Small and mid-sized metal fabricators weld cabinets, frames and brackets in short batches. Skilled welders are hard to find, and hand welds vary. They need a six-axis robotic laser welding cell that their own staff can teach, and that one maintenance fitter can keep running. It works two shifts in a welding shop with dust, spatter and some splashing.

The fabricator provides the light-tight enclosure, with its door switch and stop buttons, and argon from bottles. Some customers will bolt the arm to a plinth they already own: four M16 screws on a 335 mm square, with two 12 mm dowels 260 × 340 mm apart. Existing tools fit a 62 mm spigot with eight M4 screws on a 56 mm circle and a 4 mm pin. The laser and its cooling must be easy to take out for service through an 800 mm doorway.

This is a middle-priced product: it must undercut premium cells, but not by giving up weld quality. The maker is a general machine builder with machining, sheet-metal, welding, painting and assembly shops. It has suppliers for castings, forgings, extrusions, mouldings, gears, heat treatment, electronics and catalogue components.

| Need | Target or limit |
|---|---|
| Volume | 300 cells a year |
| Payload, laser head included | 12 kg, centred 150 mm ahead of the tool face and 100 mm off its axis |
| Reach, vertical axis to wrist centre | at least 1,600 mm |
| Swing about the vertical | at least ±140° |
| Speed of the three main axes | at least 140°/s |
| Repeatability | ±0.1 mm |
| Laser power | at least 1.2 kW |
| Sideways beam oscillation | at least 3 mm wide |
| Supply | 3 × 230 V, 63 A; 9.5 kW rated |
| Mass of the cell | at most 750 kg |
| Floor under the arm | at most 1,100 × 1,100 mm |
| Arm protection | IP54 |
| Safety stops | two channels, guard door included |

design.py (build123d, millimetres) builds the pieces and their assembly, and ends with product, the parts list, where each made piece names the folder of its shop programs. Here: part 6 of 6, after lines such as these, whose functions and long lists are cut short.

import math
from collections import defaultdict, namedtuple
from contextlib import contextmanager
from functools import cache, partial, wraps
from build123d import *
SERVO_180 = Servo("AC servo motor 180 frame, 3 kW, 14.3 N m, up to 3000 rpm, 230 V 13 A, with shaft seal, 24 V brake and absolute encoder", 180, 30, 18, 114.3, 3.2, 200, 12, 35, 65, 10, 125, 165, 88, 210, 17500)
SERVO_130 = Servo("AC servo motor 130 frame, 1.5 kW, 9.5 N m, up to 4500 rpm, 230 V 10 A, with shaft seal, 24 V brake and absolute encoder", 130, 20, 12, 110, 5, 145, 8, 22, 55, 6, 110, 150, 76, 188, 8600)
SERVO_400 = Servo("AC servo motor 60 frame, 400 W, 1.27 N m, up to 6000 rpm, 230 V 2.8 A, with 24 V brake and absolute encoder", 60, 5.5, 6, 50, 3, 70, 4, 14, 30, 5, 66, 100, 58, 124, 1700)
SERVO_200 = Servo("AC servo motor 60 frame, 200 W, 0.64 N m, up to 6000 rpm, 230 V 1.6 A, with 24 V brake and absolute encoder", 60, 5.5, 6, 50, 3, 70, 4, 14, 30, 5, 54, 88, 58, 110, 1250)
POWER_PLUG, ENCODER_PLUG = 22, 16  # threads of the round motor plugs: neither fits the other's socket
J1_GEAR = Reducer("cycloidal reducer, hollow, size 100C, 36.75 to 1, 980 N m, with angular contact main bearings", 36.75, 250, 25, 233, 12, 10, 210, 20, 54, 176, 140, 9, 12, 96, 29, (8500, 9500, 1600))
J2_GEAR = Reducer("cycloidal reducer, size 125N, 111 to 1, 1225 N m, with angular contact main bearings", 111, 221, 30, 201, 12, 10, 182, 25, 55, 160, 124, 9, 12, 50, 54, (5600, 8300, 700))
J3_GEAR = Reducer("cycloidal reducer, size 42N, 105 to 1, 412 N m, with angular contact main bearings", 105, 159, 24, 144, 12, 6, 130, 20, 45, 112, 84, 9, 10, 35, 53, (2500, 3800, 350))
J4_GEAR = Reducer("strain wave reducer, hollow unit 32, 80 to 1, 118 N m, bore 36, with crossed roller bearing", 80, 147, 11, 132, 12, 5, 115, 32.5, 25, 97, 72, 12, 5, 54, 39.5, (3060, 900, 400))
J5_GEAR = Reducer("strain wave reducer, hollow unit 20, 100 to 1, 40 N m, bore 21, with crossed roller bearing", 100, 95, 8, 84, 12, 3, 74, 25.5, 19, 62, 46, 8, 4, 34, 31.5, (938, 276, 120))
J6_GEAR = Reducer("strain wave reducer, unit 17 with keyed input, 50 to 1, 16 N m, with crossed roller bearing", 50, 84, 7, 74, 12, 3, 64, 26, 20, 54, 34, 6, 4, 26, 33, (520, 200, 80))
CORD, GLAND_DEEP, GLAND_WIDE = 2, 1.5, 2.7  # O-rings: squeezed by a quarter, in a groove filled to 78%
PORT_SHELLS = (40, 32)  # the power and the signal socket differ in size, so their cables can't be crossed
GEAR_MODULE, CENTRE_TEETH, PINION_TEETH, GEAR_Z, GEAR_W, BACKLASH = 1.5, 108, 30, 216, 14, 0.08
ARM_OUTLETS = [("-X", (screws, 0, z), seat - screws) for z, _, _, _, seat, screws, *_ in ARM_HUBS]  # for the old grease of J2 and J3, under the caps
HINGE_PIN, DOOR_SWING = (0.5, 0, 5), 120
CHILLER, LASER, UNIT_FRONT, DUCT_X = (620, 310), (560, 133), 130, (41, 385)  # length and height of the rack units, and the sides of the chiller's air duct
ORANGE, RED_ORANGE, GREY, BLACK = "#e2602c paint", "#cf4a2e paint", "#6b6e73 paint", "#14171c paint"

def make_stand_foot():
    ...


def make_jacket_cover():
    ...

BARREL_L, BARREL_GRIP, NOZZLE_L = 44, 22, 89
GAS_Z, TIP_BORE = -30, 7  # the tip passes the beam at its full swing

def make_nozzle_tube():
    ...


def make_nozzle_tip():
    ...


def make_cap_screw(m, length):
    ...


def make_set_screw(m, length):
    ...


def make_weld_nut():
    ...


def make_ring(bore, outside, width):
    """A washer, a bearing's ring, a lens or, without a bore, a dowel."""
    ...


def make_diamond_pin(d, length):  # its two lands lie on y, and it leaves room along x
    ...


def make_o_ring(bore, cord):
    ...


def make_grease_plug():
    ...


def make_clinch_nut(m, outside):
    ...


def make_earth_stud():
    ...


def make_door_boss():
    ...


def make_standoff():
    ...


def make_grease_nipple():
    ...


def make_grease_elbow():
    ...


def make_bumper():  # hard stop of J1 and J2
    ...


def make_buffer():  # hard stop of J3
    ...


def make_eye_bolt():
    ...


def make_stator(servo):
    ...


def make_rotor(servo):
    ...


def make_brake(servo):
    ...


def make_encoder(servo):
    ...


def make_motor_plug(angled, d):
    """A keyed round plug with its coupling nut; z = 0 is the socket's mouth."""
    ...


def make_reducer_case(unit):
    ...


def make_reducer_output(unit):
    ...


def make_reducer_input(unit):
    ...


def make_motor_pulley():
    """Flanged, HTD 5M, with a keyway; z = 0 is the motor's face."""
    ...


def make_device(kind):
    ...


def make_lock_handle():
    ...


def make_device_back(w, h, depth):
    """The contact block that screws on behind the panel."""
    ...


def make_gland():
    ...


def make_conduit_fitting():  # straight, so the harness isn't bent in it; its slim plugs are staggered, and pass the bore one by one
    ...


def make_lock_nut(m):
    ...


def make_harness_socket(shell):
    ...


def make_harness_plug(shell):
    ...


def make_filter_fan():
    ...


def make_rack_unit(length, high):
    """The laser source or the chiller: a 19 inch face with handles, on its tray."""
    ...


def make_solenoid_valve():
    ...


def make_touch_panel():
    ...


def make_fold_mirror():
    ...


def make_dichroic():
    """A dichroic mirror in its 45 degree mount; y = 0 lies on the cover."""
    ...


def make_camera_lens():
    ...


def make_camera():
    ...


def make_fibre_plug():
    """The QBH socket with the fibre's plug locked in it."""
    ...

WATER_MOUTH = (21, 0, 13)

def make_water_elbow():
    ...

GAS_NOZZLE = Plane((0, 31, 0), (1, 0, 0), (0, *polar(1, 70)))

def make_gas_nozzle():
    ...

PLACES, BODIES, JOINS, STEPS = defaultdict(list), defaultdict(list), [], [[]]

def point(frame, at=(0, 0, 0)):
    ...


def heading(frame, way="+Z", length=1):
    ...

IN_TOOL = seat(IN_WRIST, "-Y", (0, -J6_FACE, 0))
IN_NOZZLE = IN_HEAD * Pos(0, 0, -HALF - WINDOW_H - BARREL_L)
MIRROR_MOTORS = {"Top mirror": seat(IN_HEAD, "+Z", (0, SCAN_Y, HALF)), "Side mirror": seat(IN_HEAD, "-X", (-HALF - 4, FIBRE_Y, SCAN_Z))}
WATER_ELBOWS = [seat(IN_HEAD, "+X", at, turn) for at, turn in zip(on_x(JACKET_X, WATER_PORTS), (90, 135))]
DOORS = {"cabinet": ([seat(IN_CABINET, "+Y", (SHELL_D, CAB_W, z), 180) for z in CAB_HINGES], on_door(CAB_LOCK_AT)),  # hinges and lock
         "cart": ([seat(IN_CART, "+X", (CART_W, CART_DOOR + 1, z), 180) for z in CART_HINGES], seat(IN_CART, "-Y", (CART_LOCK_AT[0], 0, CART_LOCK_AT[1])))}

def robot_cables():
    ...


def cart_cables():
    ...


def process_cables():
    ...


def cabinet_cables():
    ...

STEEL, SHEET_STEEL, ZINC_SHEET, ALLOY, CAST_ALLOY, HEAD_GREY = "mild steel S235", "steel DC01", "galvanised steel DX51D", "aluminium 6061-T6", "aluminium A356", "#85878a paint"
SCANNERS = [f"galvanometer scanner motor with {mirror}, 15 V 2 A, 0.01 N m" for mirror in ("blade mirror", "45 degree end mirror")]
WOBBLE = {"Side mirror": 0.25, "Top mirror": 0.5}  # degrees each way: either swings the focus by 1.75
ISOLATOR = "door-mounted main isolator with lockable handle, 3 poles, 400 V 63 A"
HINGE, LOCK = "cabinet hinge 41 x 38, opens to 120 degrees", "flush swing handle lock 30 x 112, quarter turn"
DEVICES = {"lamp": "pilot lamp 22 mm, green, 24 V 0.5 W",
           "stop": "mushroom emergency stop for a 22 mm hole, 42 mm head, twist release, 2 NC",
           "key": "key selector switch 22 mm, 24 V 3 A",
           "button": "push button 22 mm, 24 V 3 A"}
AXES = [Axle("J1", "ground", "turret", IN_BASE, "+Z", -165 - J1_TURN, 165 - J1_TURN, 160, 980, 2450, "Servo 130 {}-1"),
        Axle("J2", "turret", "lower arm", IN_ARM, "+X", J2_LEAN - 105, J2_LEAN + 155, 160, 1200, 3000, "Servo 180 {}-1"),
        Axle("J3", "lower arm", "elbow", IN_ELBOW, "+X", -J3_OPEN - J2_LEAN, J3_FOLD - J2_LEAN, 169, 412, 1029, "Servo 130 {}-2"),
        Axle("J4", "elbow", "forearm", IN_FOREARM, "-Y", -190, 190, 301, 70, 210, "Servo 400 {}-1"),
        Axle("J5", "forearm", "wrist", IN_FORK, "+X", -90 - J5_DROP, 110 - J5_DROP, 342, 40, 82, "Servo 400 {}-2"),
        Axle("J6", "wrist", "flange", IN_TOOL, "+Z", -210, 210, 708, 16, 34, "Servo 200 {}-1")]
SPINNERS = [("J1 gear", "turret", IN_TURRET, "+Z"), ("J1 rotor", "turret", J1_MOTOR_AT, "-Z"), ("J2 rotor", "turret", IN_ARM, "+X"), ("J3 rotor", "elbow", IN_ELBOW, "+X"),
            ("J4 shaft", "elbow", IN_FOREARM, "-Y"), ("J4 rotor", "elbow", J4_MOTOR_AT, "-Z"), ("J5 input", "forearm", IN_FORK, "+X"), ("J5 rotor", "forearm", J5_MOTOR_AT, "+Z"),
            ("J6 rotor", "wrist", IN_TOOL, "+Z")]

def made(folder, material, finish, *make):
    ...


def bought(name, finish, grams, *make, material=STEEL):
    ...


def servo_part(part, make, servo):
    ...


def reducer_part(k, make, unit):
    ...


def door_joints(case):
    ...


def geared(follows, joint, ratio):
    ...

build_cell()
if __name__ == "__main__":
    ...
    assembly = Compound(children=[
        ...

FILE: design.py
        *[at * make_ring(10.5, 20, 2) for at in PLACES["Washer M10"]],  # Washer M10
        *[at * make_ring(13, 24, 2.5) for at in PLACES["Washer M12"]],  # Washer M12
        *[at * make_ring(17, 30, 3) for at in PLACES["Washer M16"]],  # Washer M16
        *[at * make_ring(0, 12, 28) for at in PLACES["Dowel 12x28"]],  # Dowel 12x28
        *[at * make_diamond_pin(12, 28) for at in PLACES["Diamond pin"]],  # Diamond pin
        *[at * make_ring(0, 6, 32) for at in PLACES["Dowel 6x32"]],  # Dowel 6x32
        *[at * make_ring(0, 4, 10) for at in PLACES["Dowel 4x10"]],  # Dowel 4x10
        *[at * make_ring(0, 3, 8) for at in PLACES["Dowel 3x8"]],  # Dowel 3x8
        *[at * make_clinch_nut(5, 8.7) for at in PLACES["Clinch nut M5"]],  # Clinch nut M5
        *[at * make_clinch_nut(4, 7.9) for at in PLACES["Clinch nut M4"]],  # Clinch nut M4
        *[at * make_o_ring(207, CORD) for at in PLACES["O-ring 207x2"]],  # O-ring 207x2
        *[at * make_o_ring(179, CORD) for at in PLACES["O-ring 179x2"]],  # O-ring 179x2
        *[at * make_o_ring(127, CORD) for at in PLACES["O-ring 127x2"]],  # O-ring 127x2
        *[at * make_o_ring(112, CORD) for at in PLACES["O-ring 112x2"]],  # O-ring 112x2
        *[at * make_o_ring(110, CORD) for at in PLACES["O-ring 110x2"]],  # O-ring 110x2
        *[at * make_o_ring(98, CORD) for at in PLACES["O-ring 98x2"]],  # O-ring 98x2
        *[at * make_o_ring(84, CORD) for at in PLACES["O-ring 84x2"]],  # O-ring 84x2
        *[at * make_o_ring(71, CORD) for at in PLACES["O-ring 71x2"]],  # O-ring 71x2
        *[at * make_o_ring(70, CORD) for at in PLACES["O-ring 70x2"]],  # O-ring 70x2
        *[at * make_o_ring(61, CORD) for at in PLACES["O-ring 61x2"]],  # O-ring 61x2
        *[at * make_o_ring(60, CORD) for at in PLACES["O-ring 60x2"]],  # O-ring 60x2
        *[at * make_o_ring(53, CORD) for at in PLACES["O-ring 53x2"]],  # O-ring 53x2
        *[at * make_o_ring(50, CORD) for at in PLACES["O-ring 50x2"]],  # O-ring 50x2
        *[at * make_o_ring(25, 1.5) for at in PLACES["O-ring 25x1.5"]],  # O-ring 25x1.5
        *[at * make_cap_screw(3, 5) for at in PLACES["Screw M3x5"]],  # Screw M3x5
        *[at * make_cap_screw(3, 6) for at in PLACES["Screw M3x6"]],  # Screw M3x6
        *[at * make_cap_screw(3, 8) for at in PLACES["Screw M3x8"]],  # Screw M3x8
        *[at * make_cap_screw(3, 10) for at in PLACES["Screw M3x10"]],  # Screw M3x10
        *[at * make_cap_screw(3, 12) for at in PLACES["Screw M3x12"]],  # Screw M3x12
        *[at * make_cap_screw(3, 14) for at in PLACES["Screw M3x14"]],  # Screw M3x14
        *[at * make_cap_screw(4, 6) for at in PLACES["Screw M4x6"]],  # Screw M4x6
        *[at * make_cap_screw(4, 8) for at in PLACES["Screw M4x8"]],  # Screw M4x8
        *[at * make_cap_screw(4, 10) for at in PLACES["Screw M4x10"]],  # Screw M4x10
        *[at * make_cap_screw(4, 12) for at in PLACES["Screw M4x12"]],  # Screw M4x12
        *[at * make_cap_screw(4, 14) for at in PLACES["Screw M4x14"]],  # Screw M4x14
        *[at * make_cap_screw(4, 16) for at in PLACES["Screw M4x16"]],  # Screw M4x16
        *[at * make_cap_screw(4, 20) for at in PLACES["Screw M4x20"]],  # Screw M4x20
        *[at * make_cap_screw(4, 60) for at in PLACES["Screw M4x60"]],  # Screw M4x60
        *[at * make_cap_screw(5, 8) for at in PLACES["Screw M5x8"]],  # Screw M5x8
        *[at * make_cap_screw(5, 10) for at in PLACES["Screw M5x10"]],  # Screw M5x10
        *[at * make_cap_screw(5, 12) for at in PLACES["Screw M5x12"]],  # Screw M5x12
        *[at * make_cap_screw(5, 16) for at in PLACES["Screw M5x16"]],  # Screw M5x16
        *[at * make_cap_screw(5, 20) for at in PLACES["Screw M5x20"]],  # Screw M5x20
        *[at * make_cap_screw(5, 25) for at in PLACES["Screw M5x25"]],  # Screw M5x25
        *[at * make_cap_screw(5, 30) for at in PLACES["Screw M5x30"]],  # Screw M5x30
        *[at * make_cap_screw(6, 12) for at in PLACES["Screw M6x12"]],  # Screw M6x12
        *[at * make_cap_screw(6, 16) for at in PLACES["Screw M6x16"]],  # Screw M6x16
        *[at * make_cap_screw(6, 35) for at in PLACES["Screw M6x35"]],  # Screw M6x35
        *[at * make_cap_screw(8, 25) for at in PLACES["Screw M8x25"]],  # Screw M8x25
        *[at * make_cap_screw(10, 35) for at in PLACES["Screw M10x35"]],  # Screw M10x35
        *[at * make_cap_screw(10, 40) for at in PLACES["Screw M10x40"]],  # Screw M10x40
        *[at * make_cap_screw(10, 45) for at in PLACES["Screw M10x45"]],  # Screw M10x45
        *[at * make_cap_screw(12, 35) for at in PLACES["Screw M12x35"]],  # Screw M12x35
        *[at * make_cap_screw(12, 40) for at in PLACES["Screw M12x40"]],  # Screw M12x40
        *[at * make_cap_screw(16, 45) for at in PLACES["Screw M16x45"]],  # Screw M16x45
        *[at * make_set_screw(4, 5) for at in PLACES["Set screw M4x5"]],  # Set screw M4x5
        *[at * make_set_screw(4, 6) for at in PLACES["Set screw M4x6"]],  # Set screw M4x6
        *[at * make_set_screw(4, 8) for at in PLACES["Set screw M4x8"]],  # Set screw M4x8
        *[at * make_set_screw(5, 6) for at in PLACES["Set screw M5x6"]],  # Set screw M5x6
        *[at * make_set_screw(6, 6) for at in PLACES["Set screw M6x6"]],  # Set screw M6x6
        *[at * make_set_screw(6, 8) for at in PLACES["Set screw M6x8"]],  # Set screw M6x8
    ])
    product = {
        "name": "Six-axis robotic laser welding cell",
        "yearly": 300,
        "pieces": {
            "Stand top": made("stand_top", STEEL, BLACK),
            "Stand leg": made("stand_leg", STEEL, BLACK),
            "Upper rail": made("upper_rail", STEEL, BLACK),
            "Lower rail": made("lower_rail", STEEL, BLACK),
            "Stand foot": made("stand_foot", STEEL, BLACK, make_stand_foot),
            "Base": made("base", "cast iron", BLACK),
            "Connector plate": made("connector_plate", STEEL, BLACK),
            "Battery board": made("battery_board", "FR4", "green plastic"),
            "Cable tube": made("cable_tube", "steel C45", "blackened steel"),
            "Centre gear": made("centre_gear", "alloy steel 42CrMo4", "steel"),
            "Pinion": made("pinion", "alloy steel 42CrMo4", "steel"),
            "Turret": made("turret", "ductile iron", ORANGE),
            "Lower arm": made("lower_arm", CAST_ALLOY, ORANGE),
            "Shoulder cap": made("shoulder_cap", SHEET_STEEL, ORANGE),
            "Elbow cap": made("elbow_cap", SHEET_STEEL, ORANGE),
            "Elbow housing": made("elbow_housing", CAST_ALLOY, ORANGE),
            "Inlet cover": made("inlet_cover", STEEL, ORANGE),
            "Junction cover": made("junction_cover", STEEL, ORANGE),
            "Belt case": made("belt_case", ALLOY, ORANGE),
            "Belt lid": made("belt_lid", "aluminium 5052-H32", ORANGE),
            "Motor plate": made("motor_plate", STEEL, "zinc steel"),
            "J4 shaft": made("j4_shaft", "steel C45", "blackened steel"),
            "J4 pulley": made("j4_pulley", ALLOY, "aluminium"),
            "Liner": made("liner", ALLOY, "aluminium"),
            "Liner bush": made("liner_bush", "acetal (POM)", "black plastic"),
            "Mast foot": made("mast_foot", STEEL, ORANGE),
            "Mast": made("mast", STEEL, ORANGE),
            "Guide socket": made("guide_socket", STEEL, ORANGE),
            "Guide floor": made("guide_floor", SHEET_STEEL, ORANGE),
            "Guide cheek": made("guide_cheek", SHEET_STEEL, ORANGE),
            "Extension tube": made("extension_tube", CAST_ALLOY, ORANGE),
            "Fork": made("fork", CAST_ALLOY, ORANGE),
            "Right fork cover": made("right_fork_cover", CAST_ALLOY, ORANGE),
            "Left fork cover": made("left_fork_cover", CAST_ALLOY, ORANGE),
            "Fork gasket": made("fork_gasket", "rubber NBR", "black rubber"),
            "J5 pulley": made("j5_pulley", ALLOY, "aluminium"),
            "Trunnion": made("trunnion", "steel C45", "blackened steel"),
            "Wrist body": made("wrist_body", CAST_ALLOY, ORANGE),
            "Wrist ring": made("wrist_ring", ALLOY, ORANGE),
            "Tool flange": made("tool_flange", "steel C45", "blackened steel"),
            "Head adapter": made("head_adapter", ALLOY, "aluminium"),
            "Head wedge": made("head_wedge", ALLOY, HEAD_GREY),
            "Head bracket": made("head_bracket", ALLOY, HEAD_GREY),
            "Mirror housing": made("mirror_housing", ALLOY, HEAD_GREY),
            "Housing cover": made("housing_cover", ALLOY, HEAD_GREY),
            "Mirror cover": made("mirror_cover", ALLOY, HEAD_GREY),
            "Jacket cover": made("jacket_cover", ALLOY, "aluminium", make_jacket_cover),
            "Jacket gasket": made("jacket_gasket", "rubber EPDM", "black rubber"),
            "Collimator block": made("collimator_block", ALLOY, HEAD_GREY),
            "Collimator barrel": made("collimator_barrel", ALLOY, HEAD_GREY),
            "Window block": made("window_block", ALLOY, HEAD_GREY),
            "Window drawer": made("window_drawer", ALLOY, "#8c2a26 paint"),
            "Nozzle holder": made("nozzle_holder", ALLOY, HEAD_GREY),
            "Nozzle tube": made("nozzle_tube", ALLOY, HEAD_GREY, make_nozzle_tube),
            "Nozzle tip": made("nozzle_tip", "copper", "copper", make_nozzle_tip),
            "Cabinet floor": made("cabinet_floor", SHEET_STEEL, GREY),
            "Plinth": made("plinth", SHEET_STEEL, GREY),
            "Cabinet shell": made("cabinet_shell", SHEET_STEEL, GREY),
            "Backplate": made("backplate", ZINC_SHEET, "zinc steel"),
            "Cart plate": made("cart_plate", ZINC_SHEET, "zinc steel"),
            "Cabinet ceiling": made("cabinet_ceiling", SHEET_STEEL, GREY),
            "Roof": made("roof", SHEET_STEEL, GREY),
            "Roof end": made("roof_end", SHEET_STEEL, GREY),
            "Switch door": made("switch_door", SHEET_STEEL, GREY),
            "Cabinet door": made("cabinet_door", SHEET_STEEL, ORANGE),
            "Cart tray": made("cart_tray", SHEET_STEEL, GREY),
            "Castor pad": made("castor_pad", STEEL, GREY),
            "Cart frame": made("cart_frame", SHEET_STEEL, GREY),
            "Cart back": made("cart_back", SHEET_STEEL, GREY),
            "Air duct": made("air_duct", SHEET_STEEL, GREY),
            "Console": made("console", SHEET_STEEL, GREY),
            "Nose": made("nose", SHEET_STEEL, GREY),
            "Nose top": made("nose_top", SHEET_STEEL, GREY),
            "Cart lid": made("cart_lid", SHEET_STEEL, RED_ORANGE),
            "Side panel": made("side_panel", SHEET_STEEL, RED_ORANGE),
            "Cart hook": made("cart_hook", SHEET_STEEL, RED_ORANGE),
            "Lock keeper": made("lock_keeper", SHEET_STEEL, GREY),
            "Door stop": made("door_stop", SHEET_STEEL, GREY),
            "Door strip": made("door_strip", SHEET_STEEL, GREY),
            "Pendant cradle": made("pendant_cradle", SHEET_STEEL, GREY),
            "Cart door": made("cart_door", SHEET_STEEL, RED_ORANGE),
            "Servo 180 stator": servo_part("stator", make_stator, SERVO_180),
            "Servo 180 rotor": servo_part("rotor", make_rotor, SERVO_180),
            "Servo 180 brake": servo_part("brake", make_brake, SERVO_180),
            "Servo 180 encoder": servo_part("encoder", make_encoder, SERVO_180),
            "Servo 130 stator": servo_part("stator", make_stator, SERVO_130),
            "Servo 130 rotor": servo_part("rotor", make_rotor, SERVO_130),
            "Servo 130 brake": servo_part("brake", make_brake, SERVO_130),
            "Servo 130 encoder": servo_part("encoder", make_encoder, SERVO_130),
            "Servo 400 stator": servo_part("stator", make_stator, SERVO_400),
            "Servo 400 rotor": servo_part("rotor", make_rotor, SERVO_400),
            "Servo 400 brake": servo_part("brake", make_brake, SERVO_400),
            "Servo 400 encoder": servo_part("encoder", make_encoder, SERVO_400),
            "Servo 200 stator": servo_part("stator", make_stator, SERVO_200),
            "Servo 200 rotor": servo_part("rotor", make_rotor, SERVO_200),
            "Servo 200 brake": servo_part("brake", make_brake, SERVO_200),
            "Servo 200 encoder": servo_part("encoder", make_encoder, SERVO_200),
            "J1 reducer case": reducer_part(0, make_reducer_case, J1_GEAR),
            "J1 reducer output": reducer_part(1, make_reducer_output, J1_GEAR),
            "J1 reducer input": reducer_part(2, make_reducer_input, J1_GEAR),
            "J2 reducer case": reducer_part(0, make_reducer_case, J2_GEAR),
            "J2 reducer output": reducer_part(1, make_reducer_output, J2_GEAR),
            "J2 reducer input": reducer_part(2, make_reducer_input, J2_GEAR),
            "J3 reducer case": reducer_part(0, make_reducer_case, J3_GEAR),
            "J3 reducer output": reducer_part(1, make_reducer_output, J3_GEAR),
            "J3 reducer input": reducer_part(2, make_reducer_input, J3_GEAR),
            "J4 reducer case": reducer_part(0, make_reducer_case, J4_GEAR),
            "J4 reducer output": reducer_part(1, make_reducer_output, J4_GEAR),
            "J4 reducer input": reducer_part(2, make_reducer_input, J4_GEAR),
            "J5 reducer case": reducer_part(0, make_reducer_case, J5_GEAR),
            "J5 reducer output": reducer_part(1, make_reducer_output, J5_GEAR),
            "J5 reducer input": reducer_part(2, make_reducer_input, J5_GEAR),
            "J6 reducer case": reducer_part(0, make_reducer_case, J6_GEAR),
            "J6 reducer output": reducer_part(1, make_reducer_output, J6_GEAR),
            "J6 reducer input": reducer_part(2, make_reducer_input, J6_GEAR),
            "J4 bearing inner": bought("ball bearing 6807-2RS, 35 x 47 x 7, 4.9 kN", "steel", 12),
            "J4 bearing outer": bought("ball bearing 6807-2RS, 35 x 47 x 7, 4.9 kN", "steel", 17),
            "J5 bearing inner": bought("ball bearing 6810-2RS, 50 x 65 x 7, 6.1 kN", "steel", 20),
            "J5 bearing outer": bought("ball bearing 6810-2RS, 50 x 65 x 7, 6.1 kN", "steel", 32),
            "Seal 60x80": bought("rotary shaft seal 60 x 80 x 8, type A, nbr", "black rubber", 26, material="rubber NBR"),
            "Seal 50x72": bought("rotary shaft seal 50 x 72 x 8, type A, nbr", "black rubber", 24, material="rubber NBR"),
            "Seal 35x52": bought("rotary shaft seal 35 x 52 x 7, type A, nbr", "black rubber", 12, material="rubber NBR"),
            "Motor pulley": bought("timing pulley HTD 5M, 32 teeth, 9 mm belt, bore 14, keyway", "aluminium", 70, make_motor_pulley, material=ALLOY),
            "J4 belt": bought("timing belt HTD 5M, 9 wide, endless, 390 long, 78 teeth", "black rubber", 15, material="rubber CR"),
            "J5 belt": bought("timing belt HTD 5M, 9 wide, endless, 560 long, 112 teeth", "black rubber", 21, material="rubber CR"),
            "Straight plug": bought("keyed round power plug M22, straight, 6 poles, 500 V 46 A", "black plastic", 60, make_motor_plug, False, POWER_PLUG, material="zinc"),
            "Angled plug": bought("keyed round power plug M22, angled, 6 poles, 500 V 30 A", "black plastic", 65, make_motor_plug, True, POWER_PLUG, material="zinc"),
            "Straight encoder plug": bought("keyed round signal plug M16, straight, 8 poles, 60 V 3 A", "black plastic", 35, make_motor_plug, False, ENCODER_PLUG, material="zinc"),
            "Angled encoder plug": bought("keyed round signal plug M16, angled, 8 poles, 60 V 3 A", "black plastic", 40, make_motor_plug, True, ENCODER_PLUG, material="zinc"),
            "Flat plug": bought("keyed flat motor plug, angled, 12 poles for power, brake and encoder, 250 V 10 A", "black plastic", 8, material="PA6"),
            "Lead plug": bought("keyed flat cable plug with coding pins, up to 24 poles, 250 V 10 A", "black plastic", 5, material="PA6"),
            "Conduit fitting": bought("straight conduit gland M25 x 1.5 with strain relief, in which the conduit can turn", "black plastic", 25, make_conduit_fitting, material="PA6"),
            "Harness socket": bought("keyed round power socket M40, 4 poles of 46 A and 28 of 25 A, 500 V", "zinc steel", 170, make_harness_socket, PORT_SHELLS[0], material="zinc"),
            "Harness plug": bought("keyed round power plug, 4 poles of 46 A and 28 of 25 A, 500 V", "zinc steel", 260, make_harness_plug, PORT_SHELLS[0], material="zinc"),
            "Signal socket": bought("keyed round signal socket M32, 42 poles, 60 V 5 A", "zinc steel", 120, make_harness_socket, PORT_SHELLS[1], material="zinc"),
            "Signal plug": bought("keyed round signal plug, 42 poles, 60 V 5 A", "zinc steel", 180, make_harness_plug, PORT_SHELLS[1], material="zinc"),
            "Lock nut M40": bought("lock nut M40 x 1.5", "zinc steel", 28, make_lock_nut, 40),
            "Lock nut M32": bought("lock nut M32 x 1.5", "zinc steel", 20, make_lock_nut, 32),
            "Lock nut M25": bought("lock nut M25 x 1.5", "black plastic", 4, make_lock_nut, 25, material="PA6"),
            "Cable gland": bought("cable gland M25 x 1.5 with strain relief", "black plastic", 22, make_gland, material="PA6"),
            "Split gland": bought("half of a split cable gland frame 160 x 70 with slit rubber inserts and strain relief", "black plastic", 70, material="PA6"),
            "Hose grommet": bought("rubber grommet, bore 58, hole 64, panel 3", "black rubber", 10, material="rubber EPDM"),
            "Grommet": bought("rubber grommet, blind, bore 14, hole 20, panel 3", "black rubber", 3, material="rubber EPDM"),
            "Turret junction": bought("sealed harness junction with keyed sockets, 48 poles, 500 V 25 A", "black plastic", 140, material="PA6"),
            "Elbow junction": bought("harness junction with keyed sockets, 36 poles, 500 V 25 A", "black plastic", 70, material="PA6"),
            "Wrist junction": bought("harness junction with three keyed and coded sockets, 24 poles, 250 V 10 A", "black plastic", 25, material="PA6"),
            "Spare plug": bought("keyed cable plug, 4 poles, 24 V 3 A", "white plastic", 5, material="PA6"),
            "Standoff": bought("hexagon standoff M3 x 10, male and female", "brass", 2, make_standoff, material="brass C360"),
            "Grease nipple": bought("grease nipple M8 x 1, straight", "zinc steel", 5, make_grease_nipple),
            "Stop bumper": bought("stop pin M16, tempered steel with collar, in a polyurethane sleeve 32 x 50", "black paint", 240, make_bumper),
            "Stop buffer": bought("polyurethane stop buffer 20 x 12 on a steel plate, stud M6 x 10", "black rubber", 12, make_buffer),
            "Grease elbow": bought("push-in swivel elbow for grease, M8 x 1 taper, long, 6 mm tube, 80 bar", "steel", 16, make_grease_elbow, material="brass C360"),
            "Grease plug": bought("taper screw plug DIN906 M8x1, steel, hexagon socket 4", "zinc steel", 2, make_grease_plug),
            "Hole plug": bought("rubber taper plug for a 6.6 mm hole", "#e2602c rubber", 0.3, material="rubber EPDM"),
            "Collimating lens": bought("fused silica lens 28 mm, f 60, coated for 1080 nm", "clear", 8, material="glass"),
            "Focusing lens": bought("fused silica lens 28 mm, f 200, coated for 1080 nm", "clear", 8, material="glass"),
            "Protective window": bought("fused silica protective window 18 x 3", "clear", 2, material="glass"),
            "Dichroic mirror": bought("dichroic mirror for 1080 nm in a 45 degree mount with dowel holes", "aluminium", 45, make_dichroic, material=ALLOY),
            "Fold mirror": bought("mirror for 1080 nm in a 45 degree mount with dowel holes", "aluminium", 28, make_fold_mirror, material=ALLOY),
            "Side mirror motor": bought(SCANNERS[0], "black paint", 195, material=ALLOY),
            "Side mirror": bought(SCANNERS[0], "steel", 25),
            "Top mirror motor": bought(SCANNERS[1], "black paint", 195, material=ALLOY),
            "Top mirror": bought(SCANNERS[1], "steel", 25),
            "Mirror driver": bought("galvanometer driver, two axes, 15 V 4 A", HEAD_GREY, 130, material=ALLOY),
            "Camera lens": bought("process camera 12 V 2 W with lens", "black paint", 150, make_camera_lens, material=ALLOY),
            "Camera": bought("process camera 12 V 2 W with lens", "#a8232a paint", 110, make_camera, material=ALLOY),
            "Fibre plug": bought("QBH fibre connector, 2 kW, water cooled, with its socket", "steel", 380, make_fibre_plug, material="stainless steel 304"),
            "Gas valve": bought("shield gas throttle with side nozzle, 8 mm tube", "steel", 50, make_gas_nozzle, material=ALLOY),
            "Water elbow": bought("push-in elbow M5, 6 mm tube, 10 bar", "#d9792b plastic", 7, make_water_elbow, material="brass C360"),
            "Head connector": bought("keyed head connector, 15 poles, 24 V 5 A", "black plastic", 40, material="PA6"),
            "Weld nut M10": bought("weld nut DIN 929 M10", "steel", 10, make_weld_nut),
            "Eye bolt": bought("lifting eye bolt M10", "zinc steel", 60, make_eye_bolt),
            "Hinge": bought(HINGE, "black paint", 24, material="zinc"),
            "Hinge leaf": bought(HINGE, "black paint", 18, material="zinc"),
            "Filter fan": bought("filter fan 150 x 150 with louvre and M4 inserts, 230 V 20 W", "#d9d9d4 plastic", 750, make_filter_fan, material="ABS"),
            "Pilot lamp": bought(DEVICES["lamp"], "#19c25a plastic", 25, make_device, "lamp", material="PC"),
            "Emergency stop": bought(DEVICES["stop"], "#c0281e plastic", 45, make_device, "stop", material="PA6"),
            "Isolator": bought(ISOLATOR, "#d8b02c plastic", 45, make_device, "isolator", material="PA6"),
            "Isolator knob": bought(ISOLATOR, "#c0281e plastic", 25, material="PA6"),
            "Isolator block": bought(ISOLATOR, "grey plastic", 220, make_device_back, 56, 64, 52, material="PA6"),
            "Lamp block": bought(DEVICES["lamp"], "grey plastic", 30, make_device_back, 30, 40, 32, material="PA6"),
            "Stop block": bought(DEVICES["stop"], "grey plastic", 30, make_device_back, 30, 40, 32, material="PA6"),
            "Key block": bought(DEVICES["key"], "grey plastic", 30, make_device_back, 30, 40, 32, material="PA6"),
            "Button block": bought(DEVICES["button"], "grey plastic", 30, make_device_back, 30, 40, 32, material="PA6"),
            "Key switch": bought(DEVICES["key"], "chrome", 55, make_device, "key", material="zinc"),
            "Start button": bought(DEVICES["button"], "chrome", 35, make_device, "button", material="zinc"),
            "Door lock": bought(LOCK, "chrome", 100, make_device, "lock", material="zinc"),
            "Lock handle": bought(LOCK, "chrome", 40, make_lock_handle, material="zinc"),
            "Lock nut M22": bought("lock nut M22 x 1.5", "zinc steel", 12, make_lock_nut, 22),
            "Lock tongue": bought("tongue of a swing handle lock", "zinc steel", 45),
            "Long lock tongue": bought("tongue with extension, of a swing handle lock", "zinc steel", 110),
            "Door boss": bought("tapped weld stud M5 x 20, ISO 13918 IT, steel 4.8", "steel", 6, make_door_boss),
            "Plate boss": bought("tapped weld stud M5 x 20, ISO 13918 IT, steel 4.8", "steel", 6, make_door_boss),
            "Door gasket": bought("self-adhesive EPDM foam gasket strip 12 x 4, 2.6 m", "black rubber", 18, material="foam"),
            "Strip gasket": bought("self-adhesive EPDM foam gasket strip 12 x 4, 0.7 m", "black rubber", 5, material="foam"),
            "Servo drive": bought("servo drive 230 V, 15 A, 45 A peak, with safe torque off and brake output", "black plastic", 1900, material="PC-ABS V0"),
            "Motion controller": bought("robot motion controller 24 V 40 W, EtherCAT", "grey paint", 1800),
            "Signal module": bought("EtherCAT input and output module 24 V, 16 in, 16 out of 0.5 A, two outputs 0 to 10 V", "grey plastic", 150, material="PA6"),
            "Teach pendant": bought("teach pendant 8 inch with emergency stop, enabling switch and mode key, 24 V 10 W", "black plastic", 1300, material="ABS"),
            "Pendant socket": bought("keyed round signal socket M25, 19 poles, 60 V 5 A", "zinc steel", 70, make_harness_socket, 25, material="zinc"),
            "Pendant plug": bought("keyed round signal plug, 19 poles, 60 V 5 A", "zinc steel", 110, make_harness_plug, 25, material="zinc"),
            "Power supply": bought("power supply 230 V to 24 V 10 A, enclosed", "aluminium", 900, material=ALLOY),
            "Safety relay": bought("safety relay 24 V, two channels, with inputs for stop buttons, guard and enabling switch, and six outputs", "yellow plastic", 320, material="PA6"),
            "Contactor": bought("contactor 3 poles, 400 V 32 A, coil 24 V", "grey plastic", 400, material="PA6"),
            "Main breaker": bought("circuit breaker C63, 3 poles, 400 V 63 A", "grey plastic", 370, material="PA6"),
            "Drive breaker": bought("circuit breaker C25, 3 poles, 400 V 25 A", "grey plastic", 350, material="PA6"),
            "Cart breaker": bought("circuit breaker C40, 2 poles, 400 V 40 A", "grey plastic", 240, material="PA6"),
            "Control breaker": bought("circuit breaker C6, 2 poles, 400 V 6 A", "grey plastic", 240, material="PA6"),
            "Mains filter": bought("mains filter, 3 phases, 63 A", "zinc steel", 1700),
            "Brake resistor": bought("brake resistor 12 ohm 300 W with thermal cut-out", "aluminium", 650, material=ALLOY),
            "Process controller": bought("laser welding and wobble controller 24 V 15 W, with robot inputs, and outputs for source, scanners and gas valve", "black paint", 500, material=ALLOY),
            "Scanner supply": bought("power supply 230 V to plus and minus 15 V 4 A, enclosed", "aluminium", 550, material=ALLOY),
            "Camera supply": bought("power supply 230 V to 12 V 2 A, enclosed", "grey plastic", 190, material="PC-ABS V0"),
            "Chiller breaker": bought("circuit breaker C13, 2 poles, 400 V 13 A", "grey plastic", 240, material="PA6"),
            "Source breaker": bought("circuit breaker C25, 2 poles, 400 V 25 A", "grey plastic", 240, material="PA6"),
            "Terminal block": bought("distribution terminal block, 2 poles and earth, 500 V 63 A", "grey plastic", 110, material="PA6"),
            "Laser source": bought("fibre laser source 1500 W, 19 inch 3U, 230 V 22 A, with 12 m of fibre", "black paint", 34000, make_rack_unit, *LASER),
            "Chiller": bought("water chiller, 19 inch 7U, 230 V 9 A, with fan", "white paint", 42000, make_rack_unit, *CHILLER),
            "Solenoid valve": bought("solenoid valve 2/2 for argon, closed at rest, with push-in fittings, 24 V 5 W", "brass", 220, make_solenoid_valve, material="brass C360"),
            "Castor": bought("swivel castor with brake, top plate 60 x 60, 60 x 22 nylon, 80 kg", "black plastic", 330),
            "Touch panel": bought("touch panel 8 inch, 24 V 8 W", GREY, 800, make_touch_panel, material="ABS"),
            "Touch screen": bought("touch panel 8 inch, 24 V 8 W", "#30343a plastic", 100, material="glass"),
            "Monitor": bought("camera monitor 9 inch on its stand, 12 V 8 W", "black plastic", 700, material="ABS"),
            "Monitor screen": bought("camera monitor 9 inch on its stand, 12 V 8 W", "#3a3c3e plastic", 100, material="glass"),
            "Levelling bolt": {"bought": "ISO4017 M16x40"},
            "Nut M16": {"bought": "ISO4032 M16"},
            "Washer M4": {"bought": "ISO7089 M4"},
            "Washer M5": {"bought": "ISO7089 M5"},
            "Earth stud": bought("weld stud M5 x 12, ISO 13918 PT, steel 4.8, copper plated", "copper plated steel", 1.6, make_earth_stud),
            "Nut M5": {"bought": "ISO4032 M5"},
            "Earth lug": bought("ring terminal for protective earth, hole 6.7, 6 mm2", "brass", 2, material="copper"),
            "Mains earth lug": bought("ring terminal for protective earth, hole 6.7, 10 mm2", "brass", 3, material="copper"),
            "Cable clip": bought("P-clip for 5 mm cable, M4", "black plastic", 1, material="PA6"),
            "Window seal": bought("face seal for an 18 mm protective window", "white plastic", 1, material="silicone"),
            "Toothed washer M5": bought("toothed lock washer DIN 6797 A 5.3", "zinc steel", 0.3, material="spring steel"),
            "Washer M10": {"bought": "ISO7089 M10"},
            "Washer M12": {"bought": "ISO7089 M12"},
            "Washer M16": {"bought": "ISO7089 M16"},
            "Dowel 12x28": {"bought": "ISO2338 12x28"},
            "Diamond pin": bought("diamond dowel pin, hardened and ground, shank 12 p6 x 15, head 11.9 x 13", "steel", 21, material="bearing steel 100Cr6"),
            "Dowel 6x32": {"bought": "ISO2338 6x32"},
            "Dowel 4x10": {"bought": "ISO2338 4x10"},
            "Dowel 3x8": {"bought": "ISO2338 3x8"},
            "Clinch nut M5": {"bought": "CLINCH M5"},
            "Clinch nut M4": {"bought": "CLINCH M4"},
            "O-ring 207x2": {"bought": "ORING 207x2"},
            "O-ring 179x2": {"bought": "ORING 179x2"},
            "O-ring 127x2": {"bought": "ORING 127x2"},
            "O-ring 112x2": {"bought": "ORING 112x2"},
            "O-ring 110x2": {"bought": "ORING 110x2"},
            "O-ring 98x2": {"bought": "ORING 98x2"},
            "O-ring 84x2": {"bought": "ORING 84x2"},
            "O-ring 71x2": {"bought": "ORING 71x2"},
            "O-ring 70x2": {"bought": "ORING 70x2"},
            "O-ring 61x2": {"bought": "ORING 61x2"},
            "O-ring 60x2": {"bought": "ORING 60x2"},
            "O-ring 53x2": {"bought": "ORING 53x2"},
            "O-ring 50x2": {"bought": "ORING 50x2"},
            "O-ring 25x1.5": {"bought": "ORING 25x1.5"},
            **{name: {"bought": "ISO4762 " + name.split()[-1]} for name in PLACES if name.startswith("Screw")},
            **{name: {"bought": "ISO4026 " + name.split()[-1]} for name in PLACES if name.startswith("Set screw")}},
        "bodies": dict(BODIES),
        "joins": JOINS,
        "joints": [{"name": a.name, "type": "hinge", "on": a.on, "moves": a.moves, "at": point(a.frame), "axis": heading(a.frame, a.way), "range": [a.low, a.high]} for a in AXES]
        + [{"name": name, "type": "hinge", "on": on, "moves": name, "at": point(frame), "axis": heading(frame, way)} for name, on, frame, way in SPINNERS]
        + [{"name": name.lower(), "type": "hinge", "on": "flange", "moves": name.lower(), "at": point(at), "axis": heading(at), "range": [-WOBBLE[name], WOBBLE[name]]} for name, at in MIRROR_MOTORS.items()]
        + [joint for case in DOORS for joint in door_joints(case)],
        "stops": [{"joint": case + " door", "at": DOOR_SWING, "between": [f"Hinge leaf-{k}", f"Hinge-{k}"]} for case, k in zip(DOORS, (3, 5))]
        + [{"joint": case + " lock", "at": at, "between": [f"Lock handle-{k}", f"Door lock-{k}"]} for k, case in enumerate(DOORS, 1) for at in (-90, 0)],
        "couples": [geared("J1 gear", "J1", -J1_GEAR.ratio), geared("J2 rotor", "J2", J2_GEAR.ratio), geared("J3 rotor", "J3", -J3_GEAR.ratio),
                    geared("J4 shaft", "J4", -J4_GEAR.ratio), geared("J5 input", "J5", -J5_GEAR.ratio), geared("J6 rotor", "J6", -J6_GEAR.ratio),
                    {"follows": "J1 rotor", "drive": "J1 gear", "ratio": -CENTRE_TEETH / PINION_TEETH, "between": ["Pinion-1", "Centre gear-1"]},
                    {"follows": "J4 rotor", "drive": "J4 shaft", "between": ["Motor pulley-1", "J4 pulley-1"], "belt": "J4 belt-1"},
                    {"follows": "J5 rotor", "drive": "J5 input", "between": ["Motor pulley-2", "J5 pulley-1"], "belt": "J5 belt-1"}],
        "drives": [{"joint": a.name, "by": [a.motor.format("stator"), a.motor.format("rotor")], "rated": a.rated, "peak": a.peak, "speed": a.speed, "brake": True} for a in AXES]
        + [{"joint": name.lower(), "by": [f"{name} motor-1", f"{name}-1"], "rated": 0.01, "peak": 0.04, "speed": 1000} for name in MIRROR_MOTORS],
        "tools": [{"on": "Tool flange-1", "at": point(IN_TOOL), "payload_kg": 12}],  # the head is part of this payload
        "cables": robot_cables() + process_cables() + cart_cables() + cabinet_cables(),
        "order": STEPS[0],
        "show": [{"move": {"J1": 20, "J2": 45, "J3": -15, "J5": -30}, "seconds": 1.5},
                 {"move": {"J1": -20, "J2": 50, "J3": -22, "J4": 25, "J6": -30}, "seconds": 2, "steady": True},
                 {"move": {"J1": -50, "J2": 25, "J3": -30, "J4": -40, "J5": -105, "J6": 60}, "seconds": 1.5},
                 {"move": {"J1": 0, "J2": 0, "J3": 0, "J4": 0, "J5": 0, "J6": 0}, "seconds": 1.5}],
        "stands": False,
        "mounted": [f"Stand foot-{k}" for k in range(1, 5)] + ["Plinth-1", "Plinth-2"] + [f"Castor-{k}" for k in range(1, 5)],
        "spec": {"grams": 675000, "volts": 230, "watts": 9500,  # estimate: arm 250, stand 185, cabinet 75, cart 135, head 4, and long leads with their floor cover 25 kg
                 "flows": [{"of": "argon", "bar": 0.2, "in": point(IN_NOZZLE * Pos(0, 0, GAS_Z) * GAS_NOZZLE.location, (0, 0, 30)), "out": point(IN_NOZZLE, (0, 0, -NOZZLE_L - 18)), "bore": 3},
                           {"of": "water", "bar": 3, "in": point(WATER_ELBOWS[0], (18, 0, WATER_MOUTH[2])), "out": point(WATER_ELBOWS[1], (18, 0, WATER_MOUTH[2])), "bore": 2}]},
    }
